**Kick-off: desktop six-axis robot arm**

Our customer equips technical colleges and builds arms into its own teaching stations. It needs a desktop six-axis robot arm on which students learn to program and do light bench work. They should see the drives working with nothing taken off. Plan for 200 a year.

What it has to do:

- Carry 0.5 kg at the tool face at full reach, and reach at least 500 mm from the waist axis to the tool face.
- Swing at least 280° at the waist and at least 180° in wrist pitch.
- Turn at 40°/s or more at waist, shoulder and elbow, and at 80°/s or more at the three wrist axes.
- Fold, with its plugs in, into a locker space 400 long, 300 wide and 350 mm high.
- Weigh no more than 10 kg, since one teacher carries it.
- Hold fast at full reach on smooth laminate benches that may not be drilled.
- Take the customer's tools, which use six M3 on a 35 mm circle or six M2.5 on a 25 mm circle.
- Run on 24 V DC and about 150 W. Controller, motor drivers and stop button are in the customer's own box. Cables must unplug at the arm, and nobody may be able to swap them.
- Find its own zero after switching on.
- Survive a wrong program that drives a joint to the end of its travel, without broken parts or torn wires.
- Keep its grease off hands and benches. It works indoors, dry, at 10 to 35 °C.
- Let a college change any electrical part without soldering.

The aim is €3,000 for parts and assembly. Tooling has to pay for itself at this volume. Processes and suppliers are open.

**Design reasoning**

## What half a kilogram asks at full stretch

I set the shoulder 72 mm ahead of the waist, the upper arm at 215.5 mm, elbow to wrist centre at 254 mm (244.5 along, 70 across) and the tool face 60 mm further. That gives 602 mm of reach. The 70 mm offset lets the forearm fold over the upper arm, about 17 mm above the elbow's motor. Straightening the arm then takes about 165° at the elbow; I allow 170°.

With budget masses, the shoulder carries:

- payload: 0.5 kg × 9.81 × 0.53 m = 2.6 N m
- wrist: 0.45 kg at 0.47 m = 2.1 N m
- forearm: 0.85 kg at 0.355 m = 3.0 N m
- elbow bracket: 0.95 kg at 0.23 m = 2.1 N m
- upper arm without its motor: 1.1 kg at 0.13 m = 1.4 N m

That is about 11 N m. The same sum gives 4 N m at the elbow and, with the shoulder's and elbow's motors 72 mm ahead of the axis, 15 N m of tilt at the waist.

## Choices that fix the layout

| Question | Taken | Rejected, and why |
|---|---|---|
| Main reducers | Strain wave gears | Planetary: 0.25° of play at the shoulder moves the tool 2.3 mm |
| Elbow motor | On the shoulder axis, with a belt | At the elbow: 0.72 kg × 9.81 × 0.2155 m adds 1.5 N m to the shoulder |
| Wrist pitch motor | Along the forearm, with a belt twisted a quarter turn | Across it: 60 mm of motor does not fit the 52 mm gap. Bevel gears need shimming and add play |
| Structure | Pairs of milled plates on spacers | Castings: a €15,000 die adds €75 an arm in the first year, and closed shells hide the drives |
| Holding the bench | Four suction feet on a 130 mm square | Ballast: about 13.5 kg more, against a 10 kg limit |
| Position | Counted steps and six home switches | Six encoders: cost and more wires |

The feet matter most when the arm points along a diagonal of their square. The 15 N m of tilt then lifts one rear foot with 15 / 0.184 m = 82 N, less its quarter of the weight, 25 N. That leaves 57 N of pull, or about 17 kPa over a 66 mm cup.

Cups leak with time, so they serve only for short, watched runs. Each arm comes with a board of 18 mm plywood, 450 mm square, which two screw clamps keep on the bench. It stays there, as it is too wide for the locker and its 2.5 kg would bring a teacher's load to about 12 kg. For lessons the feet come off, and their knobs hold the base down on four M6 bolts that stand 18 mm out of the board. Stretched and loaded, the arm weighs 99 N and would tip over any edge nearer than 15 / 99 = 0.152 m; the board reaches 0.225 m.

## Six drives, and which part gives in first

Stall is motor torque at its driver's current, times ratio, at 70% efficiency.

| Axis | Needs, N m | Rated | Stall | Drive |
|---|---|---|---|---|
| Waist | acceleration only | 8 | 30 | 57 mm stepper, 50:1 |
| Shoulder | 11 | 16 | 50 | 57 mm stepper with brake, 100:1 |
| Elbow | 4 | 5.4 | 31 | 57 mm stepper, belt 1:1, 51:1 |
| Roll | 0.3 | 2 | 10 | 42 mm stepper, 50:1 |
| Pitch | 0.3 | 1 | 1.5 | 35 mm stepper, planetary 27:1, belt 1:1 |
| Tool | light turning | 0.35 | 1.1 | 28 mm stepper, planetary 27:1 |

Pitch and tool loads are small, so planetary gearheads do there and save two strain wave sets. That choice comes from the cost aim.

Without current a stretched arm would sink onto the shoulder's stop, so that motor carries a power-off brake. Twice the load asks for 2 × 11 / 100 = 0.22 N m, and the brake holds 0.5 N m.

The pitch belt runs after the gearhead, on 18 teeth. At 1.5 N m it pulls 1.5 / 0.0086 m = 175 N. I estimate that it jumps near 1.7 N m, so that driver is set to 0.45 A to make the motor stall first. With a gearhead of 80% efficiency it would stall only at 1.75 N m, so the stall must be measured and the current lowered to suit.

## A shoulder held on both sides

The arm hangs between two cheeks. The far one holds a 50 × 62 bearing round a steel dish, and the short gear cup lies inside that dish, so gear and bearing share one place. The near cheek holds a 25 × 37 × 7 bearing that locates the arm sideways. The wave generator is 41.6 mm across and goes in last, on its motor, so the adapter is bored 42.5 mm and a glued ring brings the motor's 38.1 mm pilot up to that.

The stretched arm stops when a screw head, 29 mm from the axis, meets the end of a track in the near cheek. At stall the reaction is (50 + 11) / 0.029 = 2.1 kN, nearly all on the near bearing. Its static rating is about 2.6 kN.

At the waist one crossed roller bearing takes the tilt: 2 × 15 / 0.042 m = 710 N against a rating of 8.36 kN.

## An elbow that carries its own input shaft

The belt, 168 teeth on two 24-tooth pulleys, turns a shaft through the elbow. Its pull at stall, 0.86 / 0.0115 m = 75 N, would push the wave generator off centre, so a sealed bearing in the gear's cover stands between them. A wave washer beside the far bracket bearing takes up the stack of widths.

## Metal and processes for 200 a year

| Pieces | Material | Process, and what it asks |
|---|---|---|
| Plates, blocks, floor | Aluminium 6061-T6 | Milled; seats that must line up are bored in one set-up |
| Drum, lid, waist hub, round gear housings, caps, tool flange | Aluminium 6061-T6 | Turned; paired seats in one chucking where they can be |
| Spacers | Aluminium 6061-T6 | Sawn from bar of final diameter, ends tapped; the upper arm's get spigots |
| Shoulder and roll hubs, stubs, elbow shaft and stops, most rings | Stainless 303 | Turned; the elbow shaft is also ground |
| Idler axle | Stainless 420 | Sawn from bar, grooved at both ends, hardened, ground |
| Three cup clamp rings | Stainless 304 | Laser cut flat |
| Cable guard | Aluminium 5052-H32 | Laser cut, one bend |

Dowels or spigots line up the bearing seats of each pair of plates. Motors, gears, bearings, belts, pulleys, switches, connectors and feet are bought.

## Wires across five moving joints

Two circular connectors on the drum carry motors and signals. Their keys sit at different angles, so the plugs cannot be swapped. The shoulder's brake uses the two free ways of its motor's plug. The harness loops outside the waist, rises through the shoulder floor and stands in a loop behind a guard, clear of the elbow's motor and belt. Ties end each loop. The shoulder has an estimated 124 mm of free length for the 117 mm it needs, and the elbow 194 mm for 182 mm. Both spare less than a tenth, so these loops must be tried over the full travel and lengthened if they pull. No wire crosses the tool axis, so that axis needs no stop.

O-rings at the waist, shoulder and roll motors, lip seals at waist and roll, and sealed bearings at shoulder and elbow hold the grease. The small bearing at the near end of the elbow's shaft is sealed too, as a shielded one would leave a way out.

## Putting it together

In each strain wave gear the cup is meshed with its spline in plain view, and the wave generator follows. The waist drive is built on the lid and lowered into the drum. The arm is closed with its far plates, slid into the far cheek, then shut in by the near one. The wrist belt is threaded before its idlers, whose block slides to tension it. Every motor and switch has a keyed plug with crimped contacts.

## Check against the brief

| Target | Verdict |
|---|---|
| 0.5 kg at full reach | Static torque met with the load's centre at the tool face (11 of 16 N m at the shoulder, 4 of 5.4 at the elbow); moving load to be tested |
| Reach 500 mm | Met, 602 mm |
| Waist 280°, pitch 180° | Met, 320° and 200° |
| 40 and 80°/s | Designed for 45 and 90 at the slowest axes; to be tested, as the shoulder motor must pull at 750 rpm |
| Folded 400 × 300 × 350 mm | Met, about 350 × 268 × 312 with the shoulder's brake; one for the elbow has 50 mm beside the near cheek before the width grows. The board does not fit and stays at the bench |
| 10 kg | 9.6 kg estimated with the shoulder's brake, which leaves 0.4 kg for the elbow's; to be weighed with both. The board's 2.5 kg is not in it, as it stays at the bench |
| Hold on the bench | To be tested with a moving load; at rest the board's 99 × 0.225 = 22 N m stands against 15 N m of tilt, before its clamps help |
| Tool patterns | Met: six M3 on 35 mm and six M2.5 on 25 mm |
| 24 V, 150 W | Made for 24 V; power to be measured |
| Cables unplug, cannot be swapped | Met: two plugs, one with keys 120° apart, the other 180° |
| Finds zero | Six switches; to be tested |
| Survives end of travel | Stops on five axes; stall knocks and wire slack to be tested |
| No grease outside | To be tested |
| No soldering | Met: plugs with crimped contacts throughout |
| Indoors, dry, 10 to 35 °C | Not shown; the motors' heat at 35 °C, above all in the drum, and the drag of cold grease at 10 °C are to be tested |
| Visible drives | Missed in part: the motors and belts above the base show between open plates, and the waist motor through two windows bored in the drum, but the gears are shut in their housings. The drum's windows need no panes, as nothing turns bare behind them and the grease has its own housing. The waist housing needs a window with a sealed clear pane, whose seat and seal have to be worked out, and the drum a higher window in front of it, as the present two end near the housing's foot; may the other gears stay shut? The customer must say |
| 200 a year, no costly tooling | Met: no moulds or dies |
| €3,000 | Not costed; parts and assembly must be priced before release. Stock material, open-loop steppers and two planetary gearheads serve it |

The weak spots come from my choices and stay open:

- The elbow has no brake. Without current the forearm may sink onto its stop. The elbow motor has no room for a brake between the plates, so its rear shaft must run out through the near cheek to one of 2 × 4 / 51 = 0.16 N m. The brake's seat there and the way of its lead have to be worked out.
- Open belts and joints can pinch fingers, so students need supervision. A clear screen round the arm's reach, which stays at the teaching station and whose door cuts the current to motors and brakes, must keep hands out. Its size, and its door's wiring into the customer's box, have to be settled with the customer.
- Each degree of play in the pitch gearhead moves the tool face 1 mm; the customer must say how much the lessons can bear.
- Lost steps go unnoticed until the next homing, so the arm must be homed after every knock. Whether that will do, or encoders are needed, is a question for the customer.
- The near shoulder bearing and the wrist belt have thin margins at stall. A moving arm's knock adds to the bearing's 2.1 kN and has to be worked out; past 2.6 kN, the stop must move outward or the driver's current come down.

The model that follows stands on its feet, without the board and its bolts and clamps. It has no elbow brake, no pane in the waist housing, no drum window in front of that pane and no screen; all four must be settled before its release.

design.py (build123d, millimetres) builds the pieces and their assembly, and ends with product, the parts list, where each made piece names the folder of its shop programs. Its other words: bodies: what moves as one, the first standing still; joins: how the copies of a body hold; joints: a tree, each at 0 in the pose drawn; stops: copies that meet at the end of a range; couples: gears, screws, belts and cables; followers: pushed along until they touch; cables: drawn only; order: each copy with the way it comes from, and how far; show: about six seconds of the product at work; stands: false if it is held, hung or bolted down; mounted: what a wall, door or bench holds; yearly: how many are made in a year; spec: the ratings, loads, sizes and flows of such a product; drives: what moves each axis; tools: tool points with their payload. Part 1 of 5:

FILE: design.py
"""Desktop six-axis stepper arm with strain wave gears, folded in its home pose.

Each piece is built about the axis of the link that it belongs to: x forward along the link, y across, z up.
"""

import math
from functools import cache
from typing import NamedTuple

from build123d import *


# ---------------------------------------------------------------- axes and pose
SHOULDER_X, SHOULDER_Z = 72, 210  # J2 from the foot of J1
UPPER_ARM = 215.5  # J2 to J3
ELBOW_OFFSET = 70  # J3 to the J4 line
FOREARM_REACH = 244.5  # J3 to the wrist centre, along the J4 line
BASE_TURN, UPPER_TILT, ELBOW_TILT, WRIST_TILT, FLANGE_TURN = 20, -1, 0.8, 9, 15
WAIST_RANGE, SHOULDER_RANGE, ELBOW_RANGE, ROLL_RANGE, PITCH_RANGE, FLANGE_RANGE = 160, 180, 170, 150, 100, 180  # the waist's middle faces away from the connectors
WAIST_OVERRUN, OVERRUN = 0.3, 0.5  # degrees past a range's end at which metal meets metal, before a home switch bottoms

# ---------------------------------------------------------------- shop standards
EDGE = 0.4  # broken edges and lead-ins
FIT, PRESS = 0.04, 0.01  # play of a pilot, taken off the shaft; grip of a seat on a bearing that only it holds
PITCH = {2: 0.4, 2.5: 0.45, 3: 0.5, 4: 0.7, 6: 1.0}  # ISO coarse
CLEARANCE = {2: 2.4, 2.5: 2.9, 3: 3.4, 4: 4.5, 6: 6.6}
HEAD = {2: 3.8, 2.5: 4.5, 3: 5.5, 4: 7}  # ISO 4762
KEY = {2: 1.5, 2.5: 2, 3: 2.5, 4: 3}
COUNTERBORE = {2.5: 4.9, 3: 6.2, 4: 7.6}
SINK = {2.5: 2.7, 3: 3.3, 4: 4.3}
BUTTON_D, BUTTON_H, BUTTON_SINK = 5.7, 1.65, 2  # ISO 7380 M3
FLAT = 0.5  # depth of the flat on a shaft
SLOT_W, SWITCH_SLOT_W = 6.2, 2.6  # sunk slots: room for the head, and for an M2 shank
ORING_CORD, ORING_GROOVE_W, ORING_GROOVE_H = 1.5, 2.05, 1.2  # squeezed 20% in a face groove
PIN_PLAY, PIN_ROOM, REAM_STOCK = 0.02, 0.5, 0.2  # of a dowel in the piece that slides onto it; room beyond a dowel's tip, and beyond a reamer's; what the drill leaves on the diameter
SPIGOT_D, SPIGOT_L = 5, 2  # on a turned piece that one screw holds to a plate
NIP_GAP = 0.2  # left beside a piece that must bear on a bearing's ring alone


# ---------------------------------------------------------------- bought units
LEVER_T, LEVER_W = 0.3, 3.2  # of a microswitch
TAG_L, TAG_W, TAG_T, TAG_PLACES = 3.5, 2, 0.5, (-0.4, 0.04, 0.4)  # its three tags lie unevenly along it, which keys their plug
SWITCH_PLUG_H, SWITCH_PLUG_END, SWITCH_LEAD_D = 7, 1.7, 2
LEVER_FREE, LEVER_PRESSED, LEVER_STOP = 12.5, 3.5, 2  # its lever's slopes; it trips at 5 degrees


class Bearing(NamedTuple):
    bore: float
    od: float
    width: float
    flange: float = 0
    flange_t: float = 0

    @property
    def inner_od(self):
        return self.bore + 0.32 * (self.od - self.bore)


class CrossedRoller(NamedTuple):
    bore: float
    od: float
    width: float
    pitch: float
    roller: float


class Gear(NamedTuple):
    """A strain wave set: spline, its bolt circle, the cup's length, its boss with screws and dowels, and the wave generator's hub."""
    od: float
    width: float
    pcd: float
    holes: int
    teeth_d: float
    cup: float
    boss: float
    boss_t: float
    boss_pcd: float
    boss_holes: int
    pin_pcd: float
    hub: float
    hub_l: float
    bore: float
    ratio: int


class LeadPlug(NamedTuple):
    """A six-way plug of a motor's lead, and how far its socket stands out of the motor."""
    pitch: float
    width: float
    thick: float
    length: float
    shroud: float = 0


class Motor(NamedTuple):
    """A stepper: frame, length with any gearhead, end caps, hole square, pilot, shaft, its plug with the side that it is on, and any thread in the shaft's end."""
    side: float
    length: float
    front: float
    rear: float
    corner: float
    holes: float
    pilot: float
    pilot_h: float
    shaft: float
    shaft_l: float
    plug: LeadPlug
    plug_turn: float
    end_thread: float = 0


class Pulley(NamedTuple):
    teeth: int
    flange: float
    hub: float
    hub_l: float
    screw: int

    @property
    def radius(self):
        return self.teeth * BELT_PITCH / (2 * math.pi)

    @property
    def middle(self):
        return self.hub_l + PULLEY_RIM + PULLEY_FACE / 2


class Switch(NamedTuple):
    """A microswitch: its case, its holes, and its lever's hinge, length and roller."""
    length: float
    height: float
    thick: float
    below: float
    holes: float
    hinge: tuple
    reach: float
    rise: float = 0
    roller: float = LEVER_T

    @property
    def tip(self):
        """Where the lever is touched once it is pressed home, from between the holes."""
        return Vector(self.reach, self.rise).rotate(Axis.Z, LEVER_PRESSED) + self.hinge + (0, self.roller / 2)

    @property
    def tags(self):
        return [share * self.length for share in TAG_PLACES]


WAIST_BEARING, ROLL_BEARING = CrossedRoller(30, 55, 10, 42.1, 3.8), CrossedRoller(25, 41, 8, 32.7, 3)
SHOULDER_BEARING = Bearing(25, 37, 7)  # in the near cheek, it locates the upper arm both ways and takes the stop's reaction
OUTPUT_BEARING = Bearing(50, 62, 6)  # in the far cheek, round the shoulder's flexspline
BRACKET_BEARING = Bearing(25, 37, 7, 40, 1.5)  # in the near bracket plate, it locates the forearm both ways
SHAFT_BEARING, CAP_BEARING, COVER_BEARING = Bearing(10, 22, 6), Bearing(8, 12, 3.5), Bearing(8, 16, 5)
ELBOW_BEARING, WRIST_BEARING = Bearing(10, 22, 6, 25, 1.5), Bearing(8, 16, 5, 18, 1.1)
WAIST_GEAR = Gear(60, 6.5, 54, 12, 43.2, 21.4, 27, 3.6, 19, 6, 21.5, 18.8, 4.6, 8, 50)  # size 17
SHOULDER_GEAR = Gear(60, 5, 54, 8, 43.2, 7.5, 27, 2, 19, 8, 21.5, 14, 2.7, 8, 100)  # size 17, short cup
ELBOW_GEAR = Gear(50, 6, 44, 6, 35.6, 18.5, 23, 3, 17, 6, 18.5, 14.6, 4, 8, 50)  # size 14
ROLL_GEAR = Gear(50, 4.5, 44, 6, 35.6, 6.5, 23, 1.5, 17, 6, 0, 10, 3.3, 5, 50)  # size 14, short cup
GENERATOR_SCREW, WEB_RECESS, WEB_T = (3, 4), 1, 1.5  # set screws of a long cup's wave generator; the web by which a short cup's is screwed to its shaft's end
CUP_BORE, CUP_GAP = 11, 1.8  # the cup's centring bore; room round it, on the diameter
CLAMP_T, CLAMP_BORE = 1.5, 9  # washer ring under the cup's screws
LARGE_PLUG, SMALL_PLUG = LeadPlug(2.5, 17.3, 5.7, 7.5), LeadPlug(1.5, 10.5, 3.4, 5)
ROLL_PLUG = LeadPlug(2, 13.8, 4.5, 6.9, 4)
PLUG_GRIP, PLUG_KEY, PLUG_SQUEEZE = 2, 0.6, 0.02  # a plug stands out by its grip, is keyed by a rib and holds by friction
MAIN_MOTOR = Motor(56.4, 56, 5, 12, 2.5, 47.14, 38.1, 1.6, 8, 21, LARGE_PLUG, -90)  # NEMA 23, of the waist
SHOULDER_MOTOR = MAIN_MOTOR._replace(length=45, shaft_l=7.5, end_thread=3)  # NEMA 23
BRAKE_D, BRAKE_L, BRAKE_TAIL = 42, 35, 25  # power-off brake on that motor's back, and how far the shaft runs into it
FLANGED_MOTORS = (MAIN_MOTOR, SHOULDER_MOTOR)
ELBOW_MOTOR = Motor(56.4, 56, 11, 5, 2.5, 47.14, 38.1, 1.6, 8, 19.5, LARGE_PLUG, 180)  # NEMA 23, square body, two shaft ends
ROLL_MOTOR = Motor(42.3, 40, 8, 8, 4.5, 31, 22, 2, 5, 8, ROLL_PLUG, 0, 2.5)  # NEMA 17
PITCH_MOTOR = Motor(35, 60, 26, 7, 3.5, 26, 22, 2, 8, 25, SMALL_PLUG, 0)  # NEMA 14 with gearhead
FLANGE_MOTOR = Motor(28, 76, 44, 7, 2, 23, 22, 2, 6, 23, SMALL_PLUG, -90)  # NEMA 11 with gearhead
MOTOR_NOTCH, MOTOR_THREAD, END_THREAD, ELBOW_TAIL = 11.5, 6, 8, 19.5  # corner room for screw heads; tapped depths, in a face and in a shaft; rear shaft
PITCH_SOCKET, MOTOR_SEAM = 10.5, 0.3  # the pitch motor's socket lies this far off the axis in its back face, and a seam runs round its case
LARGE_ORING, SMALL_ORING = 42, 26  # bores; each lies in a groove of its own, outside the motor's pilot
BELT_PITCH, BELT_W, BELT_BACK, BELT_LAND, BELT_TOOTH = 3, 6, 0.8, 0.4, 1.1  # HTD 3M at the elbow, 3GT at the wrist
TOOTH_ROOT, TOOTH_TIP = 0.85, 0.4  # half widths
PULLEY_FACE, PULLEY_RIM, PULLEY_BORE, PULLEY_SEAM = 7.3, 1.2, 8, 0.4  # the seam is where a flange is rolled on
ELBOW_PULLEY, WRIST_PULLEY = Pulley(24, 26, 16, 7, 4), Pulley(18, 20, 14, 4.5, 3)
IDLER_D, IDLER_FLANGE, IDLER_W, IDLER_SLEEVE, IDLER_BORE = 15, 18, 9.4, 11.2, 4
LEVER_SWITCH = Switch(19.8, 10.2, 6.4, 2.9, 9.5, (-8.6, 7.6), 16)
ROLLER_SWITCH = LEVER_SWITCH._replace(rise=3.4, roller=4.8)
SMALL_SWITCH = Switch(12.8, 6.5, 5.8, 1.5, 6.5, (-5.4, 5.3), 10.8, 2, 3)
NUT_AF, NUT_H = 4, 1.6  # ISO 4032 M2
CIRCLIP = {8: (7.6, 0.8, 3.2, 1.5, 1.2, 1.8), 10: (9.6, 1.0, 3.3, 1.8, 1.5, 2.4)}  # DIN 471: groove, thickness, lug, back, plier hole, gap
ECLIP_GROOVE, ECLIP_GROOVE_W, ECLIP_OD, ECLIP_T = 3.2, 0.7, 7, 0.6  # DIN 6799
WAIST_SEAL_OD, ROLL_SEAL_OD, SEAL_W = 48, 37, 4  # lip seals on the waist's and the roll's rings
WAVE_OD, WAVE_ID, WAVE_T, WAVE_H, WAVES = 21.6, 17.8, 0.3, 1.2, 3  # wave washer as fitted; it is 2.06 high when free

# ---------------------------------------------------------------- base
FOOT_H, FOOT_D, FOOT_LIP, FOOT_NECK, FOOT_PITCH, STUD_L = 22, 66, 70, 25, 130, 18
FOOT_SKIRT, FOOT_CUP_H = 2.5, 9
KNOB_D, KNOB_H, KNOB_LOBES, KNOB_FLUTE = 31, 15, 6, 5
BASE_W, BASE_T, BASE_R, BASE_RECESS = 156, 8, 12, 1
BASE_WELL, BASE_WELL_H = 112, 4  # room for the leads under the motor
BASE_TOP = FOOT_H + BASE_T
DRUM_D, DRUM_BORE, DRUM_PCD, DRUM_TOP = 135, 118, 126, 124
DRUM_WINDOW_D, DRUM_WINDOW_Z = 50, 78  # two windows show the waist's motor, between the drum's screws and the lid's
LID_T, LID_SPIGOT, LID_BORE = 9, 1.5, 48
LID_TOP = DRUM_TOP + LID_T
WAIST_CAP_D, WAIST_CAP_H, WAIST_CAP_PCD, WAIST_CAP_SINK, WAIST_CAP_LIP = 78, 14, 67, 6, 46
WAIST_BEARING_Z = LID_TOP - 2
WAIST_HUB_FLANGE, WAIST_HUB_T, WAIST_HUB_PCD, WAIST_RING_D, HUB_PILOT = 37, 4, 20, 38, 2
WAIST_OUTPUT_Z = WAIST_BEARING_Z - WAIST_HUB_T
WAIST_SPLINE_Z = WAIST_OUTPUT_Z - WAIST_GEAR.cup
WAIST_HOUSING_D, WAIST_HOUSING_PCD, WAIST_MOTOR_Z, SPLINE_RECESS = 84, 72, 91, 1.5
SPLINE_RIB = 7  # in the housing; the spline is screwed to it from below
WAIST_ADAPTER_TOP = WAIST_SPLINE_Z - WAIST_GEAR.width + SPLINE_RECESS
POST_X, POST_Y, POST_L, POST_W, POST_H = -46, -9.5, 10, 8, 21
TENON_L, TENON_W, TENON_H = 9, 6.5, 3  # the post is the waist's stop, and stands in a mortise of the lid
WAIST_STOP_X, WAIST_SWITCH_X, WAIST_SLOT_L = -43, -49.5, 3  # where the stop pins and the switch's lever meet the post
STOP_PIN_D, STOP_PIN_L = 6, 12  # of the waist's stops and the shoulder's rests
BLOCK_X, BLOCK_W, BLOCK_H, BLOCK_R, BLOCK_SCREW_Y, BLOCK_SCREW_Z = 73, 90, 35, 2, 41.4, 12.5
SOCKET_Y, SOCKET_Z, SOCKET_FLANGE, SOCKET_HOLES, SOCKET_T, SOCKET_D, SOCKET_L = 22, 59.5, 32, 25, 2.5, 26, 19
BLOCK_BACK, BLOCK_SPOT, BLOCK_SPOT_D = 51, 50.5, 5
PORT_D, SOCKET_TAIL, GASKET_T = 22, 10, 1.2
SOCKET_MOUTH, SOCKET_MOUTH_L, KEY_W, KEY_H = 22, 8, 2.5, 1.2
MOTOR_KEYS, SIGNAL_KEYS = (90, 210), (90, 270)  # angles of the keys, so that neither plug enters the other's socket
PLUG_X, PLUG_RING, PLUG_RING_L, PLUG_D, PLUG_END, PLUG_L, PLUG_CLAMP = 86, 32, 14, 30, 25, 37, 9
PLUG_NOTCHES, PLUG_RIB_ARC, PLUG_CLAMP_GAP = 8, 110, 1
BOOT_D, BOOT_BORE, BOOT_L = 17, 13, 33
DUST_CAP_D, DUST_CAP_H, DUST_CAP_X, DUST_CAP_Z, DUST_CAP_TILT, STRAP_W = 34, 13, 101, 17, 28, 6
SLEEVE_Z, SLEEVE_HOLE, SLEEVE_D, SLEEVE_END, SLEEVE_L, SLEEVE_NECK, SLEEVE_BARB = 89.5, 14, 18.5, 14, 19, 9.1, 15.6
WIRE_D, HARNESS_D, TRUNK_D, ELBOW_LOOP_D, ROLL_LOOP_D, WRIST_LOOP_D = 1.3, 9, 7.5, 7, 6, 4  # one wire, and 29, 21, 16, 11 and 6 of them in their sleeves

# ---------------------------------------------------------------- shoulder
CHEEK_Y, CHEEK_T = 63, 9.5
CHEEK_IN = CHEEK_Y - CHEEK_T
FLOOR_Z, FLOOR_T, FLOOR_FRONT, FLOOR_BACK = -54, 9, 14, -147.5
CHEEK_HEAD, CHEEK_BROW, CHEEK_CHIN, CHEEK_STEP_Z, CHEEK_STEP = 35, 18, -17, 9, (-66, -101)
CHEEK_SCREW_X, CHEEK_SCREW_PITCH = 6.5, 49.5
CHEEK_SPARE_Z, CHEEK_SPARE_D = -32, 4.5
LEAD_HOLE, LEAD_HOLE_D = (-35, -39.5), 9
HARNESS_SLOT, HARNESS_SLOT_Y, HARNESS_SLOT_W = (-143, -111), 18, 14  # the harness passes the floor at a slant
CHANNEL_X, CHANNEL_Y, CHANNEL_W, CHANNEL_H = (-118, -95, -68, -22), 37, 10, 2  # a channel leads it under the arm's spacers to the far side
FLOOR_TIES, TIE_HOLE = ((-106, HARNESS_SLOT_Y), (-55, CHANNEL_Y)), 3.4  # and it is tied down there, each time through two holes
GUARD_Y, GUARD_T, GUARD_FOOT, GUARD_X, GUARD_HEAD, GUARD_R = 32.5, 1.5, 14, (-38, -6), 14, 10  # a guard parts the trunk's loop from the elbow's motor, pulley and belt
GUARD_SCREW_X, GUARD_SCREW_Y = (-32, -18), 23
CHEEK_PIN_X = (-52, -132)  # dowels that put both cheeks' bearing seats in line
SHOULDER_SWITCH_X, SHOULDER_SLOT_L, FLOOR_NOTCH = -17, 17, (36, 10.5)
REST_H = 7  # the folded upper arm comes down on two pins in the floor
SHOULDER_STOP_R, SHOULDER_STOP_ANGLE, STOP_SHIM = 29, -34, 1  # a screw's head on the near upper plate runs in a track of the near cheek, whose end stops the stretched arm
SHOULDER_TRACK_W, SHOULDER_TRACK_H, SHOULDER_TRACK_START = HEAD[4] + 0.5, 3.5, SHOULDER_STOP_ANGLE + 4
SHOULDER_TRACK_END = SHOULDER_STOP_ANGLE - UPPER_TILT - SHOULDER_RANGE  # the head's play in the track is the overrun
SHOULDER_CAP_D, SHOULDER_CAP_T, SHOULDER_CAP_PCD, SHOULDER_CAP_BORE = 54, 4.7, 45.5, 10
CAP_HOLE_PCD, CAP_HOLE_D, CAP_RECESS = 23, 6.2, 1.5
SHOULDER_BEARING_Y, BEARING_LIP = CHEEK_IN + 1, 34.6
STUB_FLANGE, STUB_FLANGE_T, STUB_PCD, STUB_PILOT, STUB_PILOT_L, SHAFT_PASS = 28.2, 2, 18, 12, 4, 8.6
CAP_NOSE_BORE, SHOULDER_HUB_PILOT, SHOULDER_HUB_PILOT_L, CLAMP_PILOT_L = 34, 47, 3, 5
OUTPUT_BEARING_Y = 52  # it stands a little out of the cheek, and the cup's foot is level with it
SHOULDER_SPLINE_Y = OUTPUT_BEARING_Y + SHOULDER_GEAR.cup
SHOULDER_ADAPTER, SHOULDER_ADAPTER_T, SHOULDER_ADAPTER_R, SHOULDER_ADAPTER_GAP = 58, 6.5, 3, 24  # the plate under the motor's flange; the spline shows in a gap between its four pads
SHOULDER_MOTOR_Y = CHEEK_Y + SHOULDER_ADAPTER_T
PILOT_RING_D, PILOT_RING_L = 42.5, 3.5  # a ring widens the motor's pilot, so that the wave generator passes the adapter's bore

# ---------------------------------------------------------------- upper arm
UPPER_Y, UPPER_T = 51.5, 10
UPPER_IN = UPPER_Y - UPPER_T
UPPER_TOP, UPPER_END, UPPER_NOSE, UPPER_NECK, UPPER_HEEL = 22, 35, 25, (-30, -42), -22
UPPER_HUMP, UPPER_HUMP_X, UPPER_BLEND = 31, (-149, -166), 10
UPPER_WINDOW, UPPER_WINDOW_Z, UPPER_WINDOW_W = (-177, -92), -7, 21.5
UPPER_SPACER_D, UPPER_SPACER_PITCH, SPACER_THREAD = 8, 57.3, 10.2
UPPER_SPACERS = [(x + k * UPPER_SPACER_PITCH, z) for x, z in ((-157, 17.5), (-178.4, -30.5)) for k in range(3)]
ELBOW_MOTOR_BACK = -46  # its rear cap lies in a rebate of the near plate
ELBOW_BELT_Y = 17.5
TENSION_PIVOT, TENSION_SLOT_L, TENSION_X, TENSION_ARM_W, TENSION_ARM_T, TENSION_POST_D = (-78, 7), 6, -62, 10, 12, 8
ELBOW_BELT_TEETH, TENSION_DIP = 168, 9.4  # the belt is 1 longer than its pulleys ask, and the idler presses its upper strand down by that dip
ELBOW_SWITCH_X, ELBOW_SWITCH_Z, ELBOW_SLOT_L, SWITCH_SPACER = 37.2, 21.7, 4.5, 5
STOP_R, STOP_D, STOP_L, STOP_ANGLE = 26.7, 7, 4, 175.5  # the stops meet just past the elbow's range
FOLD_STRIKER_R = 24  # a second screw's head meets each of them at the folded end
ELBOW_CAP_D, ELBOW_CAP_T, ELBOW_CAP_PCD, ELBOW_CAP_HOLE = 39, 6, 31, 3.4
ARM_TIES = ((-47, 3, 32), (-78, -17, 20))  # x, z and slope of two ties through the far plate: one ends the trunk's loop, one holds the trunk below the belt
ARM_TIE_RECESS_W, ARM_TIE_RECESS_H = 4, 1.5  # they lie sunk in its outer face

# ---------------------------------------------------------------- elbow bracket
BRACKET_Y, BRACKET_T = 37, 8
BRACKET_IN = BRACKET_Y - BRACKET_T
BRACKET_FRONT, BRACKET_TOP, BRACKET_PEAK, BRACKET_HEEL, BRACKET_R = 28, 97, 9, (-33.3, 21), 4
BRACKET_WINDOW, BRACKET_WINDOW_R = ((11.5, 78), (-13.5, 31), (11.5, 31)), 2.6
BRACKET_SPACER, SPACER_D = (-17, 36.7), 7
FRONT_T, FRONT_BOTTOM, FRONT_RELIEF = 8, 15.5, 4
FRONT_BACK = BRACKET_FRONT - FRONT_T
FRONT_SCREWS, FRONT_LOW_SCREW = (92, 77.5, 48.3), {-1: 20.5, 1: 33.5}
FRONT_PIN_Z = (27, 85)  # dowels that put both plates' bearing seats in line
ELBOW_OUTPUT_Y, ELBOW_HOUSING_D, ELBOW_HOUSING_PCD, ELBOW_HOUSING_LIP = -26, 54, 46, 34
ELBOW_SPLINE_Y = ELBOW_OUTPUT_Y + ELBOW_GEAR.cup
COVER_T, COVER_BOSS, COVER_BOSS_T, COVER_PILOT, COVER_LIP, COVER_RELIEF = 3.5, 22, 6.5, 1.5, 13.5, 0.5
RING_NUT_D, RING_NUT_T, RING_NUT_PITCH, THREAD_RELIEF = 32, 3.5, 0.75, 1.5  # M25 x 0.75 on the cap's journal; it clamps the bracket bearing's inner ring
NOTCH_D, NOTCH_DEPTH, NOTCH_H, NOTCHES = 5, 1.5, 1.5, 4  # in that nut's rim, for a pin socket
BRACKET_BEARING_Y, BRACKET_PILOT = BRACKET_BEARING.width - BRACKET_Y, BRACKET_BEARING.flange + 0.5  # the bearing's flange lies in the bore that centres the housing
SHAFT_ENDS, SHAFT_CENTRE, SHAFT_COLLAR, SHAFT_RING_D, CAP_RING_D = (-62.5, 55), 3, 13, 13.5, 28.6
SHAFT_LIP, SHAFT_LIP_T, CAP_LIP, SHAFT_FLAT_L = 17.5, 1.5, 10.5, 5.5
SHAFT_BEARING_Y = BRACKET_IN + SHAFT_LIP_T + WAVE_H  # its outer ring slides, and a wave washer takes up what the elbow's widths add up to
SHAFT_COLLAR_Y = ELBOW_BELT_Y + PULLEY_FACE / 2 + PULLEY_RIM  # the pulley's shoulder
ROLL_SWITCH = (-7.2, 20.1)
ROLL_SLOT_L, NUT_SLOT_W, NUT_SLOT_H = 3, NUT_AF + 0.1, 4.2  # that switch slides toward its striker, and slots in the plate's back keep its nuts from turning
ROLL_MOTOR_X, ROLL_ADAPTER_T, ROLL_BLOCK, ROLL_BLOCK_R, ROLL_BLOCK_HOLES = 0, 7.5, 54, 4, 45
ROLL_MOTOR_SINK_D, ROLL_RECESS = 6, SPLINE_RECESS + BUTTON_SINK  # the adapter's recess takes the spline and its screws' heads, and the motor's are sunk in its floor
ROLL_SPLINE_X = ROLL_MOTOR_X + ROLL_ADAPTER_T - SPLINE_RECESS + ROLL_GEAR.width
ROLL_OUTPUT_X = ROLL_SPLINE_X + ROLL_GEAR.cup
ROLL_BEARING_X, ROLL_HUB_FLANGE, ROLL_HOUSING_PCD = FRONT_BACK + 1, 30, 49
RETAINER_D, RETAINER_T, RETAINER_PCD = 54, 5, 46.5
RETAINER_FACE = BRACKET_FRONT + NIP_GAP + RETAINER_T
ROLL_STOP_R, ROLL_TRACK_W, ROLL_TRACK_H = 22.5, 3.4, 1.8  # a pin in the retainer runs in a track of the root plate, whose ends are the roll's stops

# ---------------------------------------------------------------- forearm
FORE_Y, FORE_T = 32, 6
FORE_IN = FORE_Y - FORE_T
ROOT_X, ROOT_T, ROOT_ARCH, ROOT_SHOULDER, ROOT_SCREW_Z = 34, 8, 36, 30, 22
ROOT_LUG, ROOT_LUG_W = 32, 9  # screws over and under the axis: a spare fixing, and the one whose head trips the home switch
ROOT_PIN_Z = 15  # dowels in the root and in the motor's mount put the wrist's two bearings in line
FORE_ROOT, FORE_TIP, FORE_TAPER = 27, 21.5, (151.5, 174.5)  # half heights, and where one turns into the other
MOTOR_WINDOW, MOTOR_WINDOW_W = (47.5, 111.5), 23
BELT_WINDOW, BELT_WINDOW_W = (177, 219), 15
FAR_WINDOW, FAR_WINDOW_W = (129, 196), 20
IDLER_WINDOW, IDLER_WINDOW_W, IDLER_WINDOW_R = (128, 155), 34, 3.2
GUARD_HOLES = [(142, 20.4), (142, -20.4), (231, 18), (231, -18), (222.5, 0)]  # spare M3
REAR_SPACERS, TIP_SPACERS = [(59.7, z) for z in (22.7, -22.7)], [(192.3, z) for z in (16.5, -16.5)]
MOUNT_X, MOUNT_T, MOUNT_H, MOUNT_SCREW_Z = 116, 7, 38, 10.7
IDLER_X, IDLER_Y = 143.8, -31.8
AXLE_D = IDLER_BORE - 0.02  # hardened and ground, to slide through the idlers' sleeves
WRIST_BELT_TEETH, TWIST_START = 115, 6  # the belt stays flat this far from each wheel
IDLER_RADIUS = IDLER_D / 2 + BELT_BACK
IDLER_BLOCK, IDLER_BLOCK_H, IDLER_BLOCK_T, IDLER_SCREWS = (153, 175), 9.4, 9, (159, 169.5)
IDLER_TRAVEL = 2.5  # the block slides under its screws to tension the belt
TONGUE, TONGUE_H, TONGUE_W, TONGUE_R, AXLE_L = (139.5, 153.6), 6, 9, 1.6, 32
PITCH_SWITCH, PITCH_SWITCH_TURN, PITCH_SLOT_L = (-39.1, -8.4), 235, 4  # from the wrist centre
PITCH_STOP_R = 18.5  # a pin in the wrist block meets one of two in the far plate
TIE_X, TIE_ALONG, ROLL_TIE_X, TIE_W, TIE_T = 184, 49, -13, 2.5, 1
PITCH_TIE_X, WRIST_TIE_X, LOOP_TIE_Z = 113.8, -13.5, 5  # round the two wrist motors, and the end of the wrist's loop
WINDOW_TIE_X, WINDOW_TIE_Z = 66, -8  # the end of the roll's loop is tied to a strap round the pitch motor, just inside the window
SPACER_TIE_Y, LEAD_TIE_Y = (-15, -6), 33  # the trunk on a spacer of the upper arm and on the bracket's; the elbow switch's lead

# ---------------------------------------------------------------- wrist
WRIST_W, WRIST_H, WRIST_BACK, WRIST_FRONT, WRIST_WALL = 42, 33, -10, 39.5, 5.5
POCKET, POCKET_R, POCKET_RELIEF = 28.4, 6.1, 7
WRIST_STUB_D, WRIST_STUB_T, WRIST_STUB_PCD, WRIST_STUB_PILOT, WRIST_ACCESS = 32, 4.5, 25, 2, 6.5
WRIST_ACCESS_PCD, WRIST_STUB_COLLAR = 26.5, 10.4
WRIST_STUB_ENDS = {-1: 50.5, 1: 34.5}
HANGER_X, HANGER_Y, HANGER_T, HANGER_LEG, HANGER_DROP = 26, (-13.5, 25), 6, (6.5, 4.5), 26.8
HANGER_SCREWS = [(36.5, 5.5), (36.5, 17.8)]
FLANGE_X, FLANGE_D, FLANGE_T, FLANGE_HUB, FLANGE_HUB_X = 60, 44, 5.5, 16.5, 40
FLANGE_OUTER, FLANGE_INNER, FLANGE_RECESS, FLANGE_RECESS_H, FLANGE_SCREW_X = 35, 25, 11, 2.5, 43.6
FLANGE_THREADS = (3, 2.5)  # on the outer and the inner circle
CAM_SEAT, CAM_SHIM, CAM_L = 7.65, 1, 5  # an M3 button head is the home cam; its shim sets the switch's travel

# ---------------------------------------------------------------- frames of the links
BASE = Rot(0, 0, BASE_TURN)
WAIST = Location()
SHOULDER = Pos(SHOULDER_X, 0, SHOULDER_Z)
UPPER = SHOULDER * Rot(0, UPPER_TILT, 0)
ELBOW_PIN = UPPER * Pos(-UPPER_ARM, 0, 0)
ELBOW = ELBOW_PIN * Rot(0, ELBOW_TILT, 0)
FOREARM = ELBOW * Pos(0, 0, ELBOW_OFFSET)
WRIST = FOREARM * Pos(FOREARM_REACH, 0, 0) * Rot(0, WRIST_TILT, 0)
FLANGE = WRIST * Rot(FLANGE_TURN, 0, 0)
UP, DOWN, NEAR, FAR, FRONT, BACK = (0, 0, 1), (0, 0, -1), (0, -1, 0), (0, 1, 0), (1, 0, 0), (-1, 0, 0)
SIDES = (-1, 1)
HANG, STAND = (Align.CENTER, Align.CENTER, Align.MAX), (Align.CENTER, Align.CENTER, Align.MIN)


def at(x, y, z, way=UP):
    """A place whose own z points the given way."""
    return Location(Plane((x, y, z), x_dir=FAR if way[0] else FRONT, z_dir=way))


def outside(x, y, z, side):
    """A place on the near (-1) or far (1) side of a link, facing outward."""
    return at(x, side * y, z, (0, side, 0))


def circle_of(place, pcd, count, start=0):
    return [place * Rot(0, 0, start + 360 * k / count) * Pos(pcd / 2, 0, 0) for k in range(count)]


def square_of(place, pitch):
    return [place * Pos(u * pitch / 2, v * pitch / 2, 0) for u in SIDES for v in SIDES]


def pair_of(place, pitch):
    return [place * Pos(u * pitch / 2, 0, 0) for u in SIDES]


def polar(radius, degrees):
    return radius * math.cos(math.radians(degrees)), radius * math.sin(math.radians(degrees))


def tangent(point, radius, turn):
    """Where a line from the point touches a circle about the origin, going round it the way of turn."""
    return polar(radius, math.degrees(math.atan2(point[1], point[0]) + turn * math.acos(radius / math.hypot(*point))))


def meeting_angle(a, b, apart):
    """The angle between two pins on these radii when their centres are that far apart."""
    return math.degrees(math.acos((a**2 + b**2 - apart**2) / (2 * a * b)))


# ---------------------------------------------------------------- features
def turned(axis, *corners):
    """Revolves a section about X, Y or Z. A corner is (diameter, place along the axis), with its chamfer if it has one."""
    spots, points = [Vector(c[0] / 2, c[1]) for c in corners], []
    for k, (spot, corner) in enumerate(zip(spots, corners)):
        neighbours = spots[k - 1], spots[(k + 1) % len(spots)]
        points += [spot + (other - spot).normalized() * corner[2] for other in neighbours] if len(corner) > 2 else [spot]
    with BuildSketch({"X": Plane.YX, "Y": Plane.XY, "Z": Plane.XZ}[axis]) as section:
        Polygon(*points, align=None)
    revolve(section.sketch, getattr(Axis, axis))


def drill(places, d, depth):
    with Locations(*places):
        Cylinder(d / 2, depth, align=HANG, mode=Mode.SUBTRACT)


def seat(place, d, depth):
    """A bore for a bearing or a pilot, with its lead-in."""
    drill([place], d, depth)
    with Locations(place):
        Cone(d / 2, d / 2 + EDGE, EDGE, align=HANG, mode=Mode.SUBTRACT)


def tap(places, d, depth):
    """A blind thread; its core hole goes two pitches further."""
    drill(places, d, depth)
    drill(places, d - PITCH[d], depth + 2 * PITCH[d])


def ream(places, d, depth):
    """A blind reamed hole; the drill goes a little further."""
    drill(places, d, depth)
    drill(places, round(d - REAM_STOCK, 1), depth + PIN_ROOM)


def ring_groove(place, bore):
    """The face groove of an O-ring of that bore."""
    with BuildSketch(Plane(place)) as groove:
        Circle(bore / 2 + ORING_GROOVE_W)
        Circle(bore / 2, mode=Mode.SUBTRACT)
    extrude(groove.sketch, -ORING_GROOVE_H, mode=Mode.SUBTRACT)


def sunk_slot(place, length, width, thick):
    """A slot for a screw that slides, with room for its head."""
    for across, depth in ((SLOT_W, SINK[3]), (width, thick)):
        with BuildSketch(Plane(place)) as slot:
            SlotCenterToCenter(length, across)
        extrude(slot.sketch, -depth, mode=Mode.SUBTRACT)


def window(ends, z, width):
    with Locations((sum(ends) / 2, z)):
        SlotOverall(ends[1] - ends[0], width, mode=Mode.SUBTRACT)


def side_plate(outline, side, y, thick):
    """Extrudes an outline, drawn on XZ, to a plate whose outer face lies at y on that side, and breaks that face's edges."""
    plate = extrude(Pos(0, side * y, 0) * outline, thick, dir=(0, -side, 0))
    chamfer(plate.faces().sort_by(Axis.Y)[-(side > 0)].edges(), EDGE)


def box(x, y, z, mode=Mode.ADD):
    """A box between two values on each axis."""
    with Locations((sum(x) / 2, sum(y) / 2, sum(z) / 2)):
        Box(*(abs(b - a) for a, b in (x, y, z)), mode=mode)


class Fasteners:
    """Copies of one size that go in together, each at its seat in a link's frame."""

    def __init__(self, piece, d, length, body, frame, seats):
        self.piece, self.d, self.length, self.body, self.frame, self.seats = piece, d, length, body, frame, seats
        first = sum(len(s.seats) for s in self.sets if s.piece == piece)
        self.names = [f"{piece}-{first + k + 1}" for k in range(len(seats))]
        self.sets.append(self)

    def places(self, frame=None, lift=0):
        shift = frame.inverse() * self.frame if frame is not None else Location()
        return [shift * s * Pos(0, 0, lift) for s in self.seats]


class Screws(Fasteners):
    """A set of socket cap screws; it also cuts their holes in the piece being built."""
    sets, kind, standard = [], "Screw", "ISO4762"

    def __init__(self, d, length, body, frame, seats):
        super().__init__(f"{self.kind} M{d}x{length}", d, length, body, frame, seats)

    def make(self):
        return make_screw(self.d, self.length)

    def clear(self, frame=None):
        drill(self.places(frame), CLEARANCE[self.d], self.length + self.d)

    def sunk(self, frame=None, d=None):
        self.clear(frame)
        drill(self.places(frame, 3 * self.d), d or COUNTERBORE[self.d], 3 * self.d)

    def tapped(self, frame=None):
        tap(self.places(frame), self.d, self.length + 1.5 * PITCH[self.d])

    def tapped_through(self, frame=None):
        drill(self.places(frame), self.d, self.length + self.d)

    @classmethod
    def copies(cls, d, length):
        return [s.frame * place * s.make() for s in cls.sets if (s.kind, s.d, s.length) == (cls.kind, d, length) for place in s.seats]


class Buttons(Screws):
    """A set of M3 button head screws, where a cap head has no room."""
    kind, standard = "Button screw", "ISO7380"

    def make(self):
        return make_button_screw(self.length)


class Pins(Fasteners):
    """A set of dowels, pressed that deep into their host, on whose face the seats lie; it also cuts their holes in the piece being built."""
    sets = []

    def __init__(self, d, length, depth, host, body, frame, seats):
        super().__init__(f"Dowel {d}x{length}", d, length, body, frame, seats)
        self.depth, self.host, self.out = depth, host, length - depth

    def pressed(self, frame=None):
        ream(self.places(frame), self.d - PRESS, self.depth)

    def sliding(self, frame=None):
        ream(turned_over(self.places(frame)), self.d + PIN_PLAY, self.out + PIN_ROOM)

    @staticmethod
    def copies(d, length):
        return [s.frame * place * make_dowel(d, length) for s in Pins.sets if (s.d, s.length) == (d, length) for place in s.places(lift=-s.depth)]


# ---------------------------------------------------------------- where the bought units sit, in their links
FEET = square_of(Location(), FOOT_PITCH)
SOCKETS = [at(BLOCK_X, side * SOCKET_Y, SOCKET_Z, FRONT) for side in SIDES]
WAIST_GEAR_AT = at(0, 0, WAIST_SPLINE_Z, DOWN)
WAIST_MOTOR_AT = at(0, 0, WAIST_MOTOR_Z)
SHOULDER_GEAR_AT = at(0, SHOULDER_SPLINE_Y, 0, FAR)
SHOULDER_SPLINE_AT = SHOULDER_GEAR_AT * Rot(0, 0, 180 / SHOULDER_GEAR.holes)
SHOULDER_MOTOR_AT = at(0, SHOULDER_MOTOR_Y, 0, NEAR)
ELBOW_GEAR_AT = at(0, ELBOW_SPLINE_Y, 0, FAR)
ELBOW_MOTOR_AT = at(0, ELBOW_MOTOR_BACK + ELBOW_MOTOR.length, 0, FAR)
ROLL_GEAR_AT = at(ROLL_SPLINE_X, 0, 0, BACK)
ROLL_SPLINE_AT = ROLL_GEAR_AT * Rot(0, 0, 180 / ROLL_GEAR.holes)
ROLL_MOTOR_AT = at(ROLL_MOTOR_X, 0, 0, FRONT)
PITCH_MOTOR_AT = at(MOUNT_X, 0, 0, FRONT)
FLANGE_MOTOR_AT = at(WRIST_FRONT - WRIST_WALL, 0, 0, FRONT)
FLANGE_SHAFT_AT = FLANGE_MOTOR_AT * Rot(0, 0, 180)
PULLEYS_AT = [UPPER * at(0, ELBOW_BELT_Y + ELBOW_PULLEY.middle, 0, NEAR), ELBOW_PIN * at(0, ELBOW_BELT_Y - ELBOW_PULLEY.middle, 0, FAR),
              FOREARM * at(IDLER_X - IDLER_RADIUS - WRIST_PULLEY.middle, 0, 0, FRONT), WRIST * at(0, IDLER_Y - IDLER_RADIUS - WRIST_PULLEY.middle, 0, FAR)]
TENSION_Z = ELBOW_PULLEY.radius + IDLER_RADIUS - TENSION_DIP  # its arm is swung down to tension the belt
ARM_TIES_AT = [outside(x, UPPER_Y, z, 1) * Rot(0, 0, 90 - slope) for x, z, slope in ARM_TIES]  # their own x lies across the trunk
TENSION_POST_Y = ELBOW_BELT_Y + IDLER_SLEEVE / 2
IDLERS_AT = [*(FOREARM * at(IDLER_X, IDLER_Y, side * TONGUE_H / 2, (0, 0, side)) for side in SIDES), UPPER * at(TENSION_X, TENSION_POST_Y, TENSION_Z, NEAR)]

# A switch lies on its own z = 0 with the lever toward its own y; each is tripped at its axis's home.
WAIST_SWITCH_AT = Rot(0, 0, 180 - WAIST_RANGE) * at(WAIST_SWITCH_X, POST_Y + POST_W / 2 + LEVER_SWITCH.tip.Y, SHOULDER_Z + FLOOR_Z, DOWN) * Pos(-LEVER_SWITCH.tip.X, 0, 0)
# The shoulder's roller meets the slope between the far plate's heel and its nose, so that sliding the switch along its slot sets how deep it is pressed.
HEEL_NORMAL = Vector(tangent((UPPER_HEEL, -UPPER_END), UPPER_NOSE, 1)).normalized().rotate(Axis.Z, -UPPER_TILT)
SHOULDER_ROLLER_Z = (UPPER_NOSE + ROLLER_SWITCH.roller / 2 - (SHOULDER_SWITCH_X + ROLLER_SWITCH.tip.X) * HEEL_NORMAL.X) / HEEL_NORMAL.Y
SHOULDER_SWITCH_Z = round(SHOULDER_ROLLER_Z + ROLLER_SWITCH.roller / 2 - ROLLER_SWITCH.tip.Y, 2)
SHOULDER_SWITCH_AT = at(SHOULDER_SWITCH_X, CHEEK_IN, SHOULDER_SWITCH_Z, NEAR)
ELBOW_SWITCH_AT = at(ELBOW_SWITCH_X, UPPER_IN - SWITCH_SPACER, ELBOW_SWITCH_Z, NEAR) * Rot(0, 0, 90)
ROLL_SWITCH_AT = at(BRACKET_FRONT, *ROLL_SWITCH, FRONT)
PITCH_SWITCH_AT = at(FOREARM_REACH + PITCH_SWITCH[0], FORE_IN, PITCH_SWITCH[1], NEAR) * Rot(0, 0, PITCH_SWITCH_TURN)
FLANGE_ROLLER = Vector(polar(CAM_SEAT + CAM_SHIM + BUTTON_H + SMALL_SWITCH.roller / 2, FLANGE_TURN - 90))  # on top of the cam
FLANGE_SWITCH = at(WRIST_FRONT, round(FLANGE_ROLLER.X - SMALL_SWITCH.tip.X, 2), round(FLANGE_ROLLER.Y + SMALL_SWITCH.roller / 2 - SMALL_SWITCH.tip.Y, 2), FRONT)
# The body that carries each, its kind and place, and whether it is pressed in the folded pose.
SWITCHES = {"waist": ("shoulder", LEVER_SWITCH, WAIST * WAIST_SWITCH_AT, True), "shoulder": ("shoulder", ROLLER_SWITCH, SHOULDER * SHOULDER_SWITCH_AT, True),
            "elbow": ("upper arm", LEVER_SWITCH, ELBOW_PIN * ELBOW_SWITCH_AT, True), "roll": ("bracket", ROLLER_SWITCH, ELBOW * ROLL_SWITCH_AT, True),
            "pitch": ("forearm", ROLLER_SWITCH, FOREARM * PITCH_SWITCH_AT, False), "flange": ("wrist", SMALL_SWITCH, WRIST * FLANGE_SWITCH, True)}


def lever_at(switch, place, pressed):
    return place * Pos(*switch.hinge, switch.thick / 2) * Rot(0, 0, LEVER_PRESSED if pressed else LEVER_FREE)


def switch_holes(place, switch, z):
    return pair_of(place * Pos(0, 0, z), switch.holes)


def turned_over(places):
    return [place * Rot(180, 0, 0) for place in places]


def cup_seats(place, gear):
    return circle_of(place * Pos(0, 0, gear.boss_t + CLAMP_T - gear.cup), gear.boss_pcd, gear.boss_holes)


def cup_pins(place, gear, under=0):
    """Two dowels between the cup's screws, on a face that lies so far under its foot."""
    return circle_of(place * Pos(0, 0, -gear.cup - under), gear.pin_pcd, 2, 180 / gear.boss_holes)


def end_seat(place):
    return turned_over([place * Pos(0, 0, WEB_RECESS)])


# ---------------------------------------------------------------- screws, from the base out
DRUM_SCREWS = Screws(4, 12, "base", BASE, circle_of(at(0, 0, FOOT_H + SINK[4], DOWN), DRUM_PCD, 8, 22.5))
LID_SCREWS = Screws(3, 12, "base", BASE, circle_of(at(0, 0, LID_TOP - SINK[3]), DRUM_PCD, 8))
POST_SCREW = Screws(4, 16, "base", BASE, [at(POST_X, POST_Y, DRUM_TOP - LID_SPIGOT, DOWN)])
BLOCK_SCREWS = Screws(2.5, 25, "base", BASE, [at(BLOCK_X - SINK[2.5], u * BLOCK_SCREW_Y, SOCKET_Z + v * BLOCK_SCREW_Z, FRONT) for u in SIDES for v in SIDES])
SOCKET_SCREWS = Screws(2.5, 8, "base", BASE, [p for s in SOCKETS for p in square_of(s * Pos(0, 0, GASKET_T + SOCKET_T), SOCKET_HOLES)])
WAIST_CAP_SCREWS = Screws(3, 16, "base", BASE, circle_of(at(0, 0, LID_TOP + WAIST_CAP_H - WAIST_CAP_SINK), WAIST_CAP_PCD, 6, 15))
WAIST_HOUSING_SCREWS = Screws(4, 40, "base", BASE, circle_of(at(0, 0, WAIST_MOTOR_Z, DOWN), WAIST_HOUSING_PCD, 4))
WAIST_SPLINE_SCREWS = Screws(3, 12, "base", BASE, circle_of(WAIST_GEAR_AT * Pos(0, 0, WAIST_GEAR.width), WAIST_GEAR.pcd, WAIST_GEAR.holes))
WAIST_MOTOR_SCREWS = Screws(4, 12, "base", BASE, square_of(at(0, 0, WAIST_MOTOR_Z - MAIN_MOTOR.front, DOWN), MAIN_MOTOR.holes))
WAIST_CUP_SCREWS = Screws(3, 12, "shoulder", WAIST, cup_seats(WAIST_GEAR_AT, WAIST_GEAR))
FLOOR_SCREWS = Screws(4, 14, "shoulder", WAIST, circle_of(at(0, 0, SHOULDER_Z + FLOOR_Z + FLOOR_T - SINK[4]), WAIST_HUB_PCD, 6, 30))
WAIST_SWITCH_SCREWS = Screws(2, 16, "shoulder", WAIST, turned_over(switch_holes(WAIST_SWITCH_AT, LEVER_SWITCH, SINK[3] - FLOOR_T)))
CHEEK_SCREWS = {side: Screws(4, 16, "shoulder", SHOULDER, [outside(CHEEK_SCREW_X - k * CHEEK_SCREW_PITCH, CHEEK_Y - SINK[4], FLOOR_Z + FLOOR_T / 2, side) for k in range(4)]) for side in SIDES}
SHOULDER_CAP_SCREWS = Screws(3, 10, "shoulder", SHOULDER, circle_of(outside(0, CHEEK_Y + SHOULDER_CAP_T - SINK[3], 0, -1), SHOULDER_CAP_PCD, 6, 30))
SHOULDER_MOTOR_SCREWS = Screws(4, 16, "shoulder", SHOULDER, square_of(outside(0, SHOULDER_MOTOR_Y + SHOULDER_MOTOR.front, 0, 1), SHOULDER_MOTOR.holes))
SHOULDER_SPLINE_SCREWS = Screws(3, 6, "shoulder", SHOULDER, circle_of(outside(0, SHOULDER_MOTOR_Y - SINK[3], 0, 1), SHOULDER_GEAR.pcd, SHOULDER_GEAR.holes, 22.5))
SHOULDER_END_SCREW = Screws(SHOULDER_MOTOR.end_thread, 8, "shoulder rotor", SHOULDER, end_seat(SHOULDER_GEAR_AT))
SHOULDER_SWITCH_SCREWS = Screws(2, 16, "shoulder", SHOULDER, turned_over(switch_holes(SHOULDER_SWITCH_AT, ROLLER_SWITCH, SINK[3] - CHEEK_T)))
GUARD_SCREWS = Screws(3, 8, "shoulder", SHOULDER, [at(x, GUARD_SCREW_Y, FLOOR_Z + FLOOR_T + GUARD_T) for x in GUARD_SCREW_X])
SHOULDER_STOP = Screws(4, 6, "upper arm", UPPER, [Rot(0, -SHOULDER_STOP_ANGLE, 0) * outside(SHOULDER_STOP_R, UPPER_Y + STOP_SHIM, 0, -1)])
SHOULDER_CUP_SCREWS = Screws(3, 14, "upper arm", UPPER, cup_seats(SHOULDER_GEAR_AT, SHOULDER_GEAR))
STUB_SCREWS = Screws(2.5, 14, "upper arm", UPPER, circle_of(outside(0, SHOULDER_BEARING_Y + SHOULDER_BEARING.width + STUB_FLANGE_T - SINK[2.5], 0, -1), STUB_PCD, 6))
ELBOW_MOTOR_SCREWS = Screws(3, 6, "upper arm", UPPER, square_of(outside(0, UPPER_Y - SINK[3], 0, -1), ELBOW_MOTOR.holes))

UPPER_SCREWS = {side: Screws(3, 14, "upper arm", UPPER, [outside(x, UPPER_Y - SINK[3], z, side) for x, z in UPPER_SPACERS]) for side in SIDES}
STOP_SCREWS = {side: Screws(3, 10, "upper arm", ELBOW_PIN, [outside(STOP_R, UPPER_Y - SINK[3], 0, side)]) for side in SIDES}
TENSION_SCREW = Screws(3, 14, "upper arm", UPPER, [outside(TENSION_PIVOT[0], UPPER_Y - SINK[3], TENSION_PIVOT[1], 1)])
TENSION_AXLE = Screws(4, 25, "upper arm", UPPER, [at(TENSION_X, TENSION_POST_Y - IDLER_SLEEVE, TENSION_Z, NEAR)])
ELBOW_SWITCH_SCREWS = Screws(2, 20, "upper arm", ELBOW_PIN, turned_over(switch_holes(ELBOW_SWITCH_AT, LEVER_SWITCH, SINK[3] - UPPER_T - SWITCH_SPACER)))
ELBOW_CAP_SCREWS = Screws(2.5, 12, "upper arm", ELBOW_PIN, circle_of(outside(0, UPPER_Y + ELBOW_CAP_T - SINK[2.5], 0, -1), ELBOW_CAP_PCD, 6, 30))
ELBOW_CUP_SCREWS = Screws(3, 12, "upper arm", ELBOW_PIN, cup_seats(ELBOW_GEAR_AT, ELBOW_GEAR))
ELBOW_HOUSING_SCREWS = Screws(3, 10, "bracket", ELBOW, circle_of(outside(0, BRACKET_Y - SINK[3], 0, -1), ELBOW_HOUSING_PCD, 6, 30))
ELBOW_SPLINE_SCREWS = Screws(3, 16, "bracket", ELBOW, circle_of(ELBOW_GEAR_AT * Pos(0, 0, ELBOW_GEAR.width + COVER_T), ELBOW_GEAR.pcd, ELBOW_GEAR.holes))
BRACKET_SCREWS = {side: Screws(3, 10, "bracket", ELBOW, [outside(BRACKET_FRONT - FRONT_T / 2, BRACKET_Y - SINK[3], z, side) for z in (*FRONT_SCREWS, FRONT_LOW_SCREW[side])]) for side in SIDES}
BRACKET_SPACER_SCREWS = {side: Screws(3, 12, "bracket", ELBOW, [outside(BRACKET_SPACER[0], BRACKET_Y - SINK[3], BRACKET_SPACER[1], side)]) for side in SIDES}
ELBOW_STRIKERS = ((STOP_R, STOP_ANGLE), (FOLD_STRIKER_R, meeting_angle(STOP_R, FOLD_STRIKER_R, (STOP_D + HEAD[3]) / 2) + ELBOW_TILT + OVERRUN))  # stretched, and folded
STRIKER_SCREWS = {side: Screws(3, 6, "bracket", ELBOW, [Rot(0, -angle, 0) * outside(r, BRACKET_Y, 0, side) for r, angle in ELBOW_STRIKERS]) for side in SIDES}
ROLL_SWITCH_SCREWS = Screws(2, 12, "bracket", ELBOW, switch_holes(ROLL_SWITCH_AT, ROLLER_SWITCH, ROLLER_SWITCH.thick))
RETAINER_SCREWS = Screws(2.5, 16, "bracket", FOREARM, circle_of(at(RETAINER_FACE - SINK[2.5], 0, 0, FRONT), RETAINER_PCD, 6))
ROLL_HOUSING_SCREWS = Screws(2.5, 10, "bracket", FOREARM, circle_of(at(BRACKET_FRONT - SINK[2.5], 0, 0, FRONT), ROLL_HOUSING_PCD, 4, 45))
ROLL_BLOCK_SCREWS = Screws(3, 16, "bracket", FOREARM, square_of(at(ROLL_MOTOR_X, 0, 0, BACK), ROLL_BLOCK_HOLES))
ROLL_MOTOR_SCREWS = Buttons(3, 6, "bracket", FOREARM, square_of(ROLL_MOTOR_AT * Pos(0, 0, ROLL_ADAPTER_T - ROLL_RECESS - BUTTON_SINK), ROLL_MOTOR.holes))
ROLL_SPLINE_SCREWS = Buttons(3, 10, "bracket", FOREARM, circle_of(ROLL_SPLINE_AT * Pos(0, 0, ROLL_GEAR.width), ROLL_GEAR.pcd, ROLL_GEAR.holes))
ROLL_END_SCREW = Screws(ROLL_MOTOR.end_thread, 8, "roll rotor", FOREARM, end_seat(ROLL_GEAR_AT))
ROLL_CUP_SCREWS = Screws(3, 8, "forearm", FOREARM, cup_seats(ROLL_GEAR_AT, ROLL_GEAR))
ROOT_SCREWS = Screws(3, 10, "forearm", FOREARM, circle_of(at(ROOT_X + ROOT_T - SINK[3], 0, 0, FRONT), ROLL_GEAR.boss_pcd, 6, 30))
LUG_SCREW = Screws(3, 6, "forearm", FOREARM, [at(ROOT_X + ROOT_T, 0, ROOT_LUG, FRONT)])
ROLL_STRIKER = Screws(4, 8, "forearm", FOREARM, [at(ROOT_X, 0, -ROOT_LUG, BACK)])
FORE_ROOT_SCREWS = {side: Screws(3, 10, "forearm", FOREARM, [outside(ROOT_X + ROOT_T / 2, FORE_Y - SINK[3], k * ROOT_SCREW_Z, side) for k in (-1, 0, 1)]) for side in SIDES}
FORE_MOUNT_SCREWS = {side: Screws(3, 10, "forearm", FOREARM, [outside(MOUNT_X + MOUNT_T / 2, FORE_Y - SINK[3], k * MOUNT_SCREW_Z, side) for k in SIDES]) for side in SIDES}
FORE_REAR_SCREWS = {side: Screws(3, 10, "forearm", FOREARM, [outside(x, FORE_Y - SINK[3], z, side) for x, z in REAR_SPACERS]) for side in SIDES}
FORE_TIP_SCREWS = {side: Screws(4, 10, "forearm", FOREARM, [outside(x, FORE_Y - SINK[4], z, side) for x, z in TIP_SPACERS]) for side in SIDES}
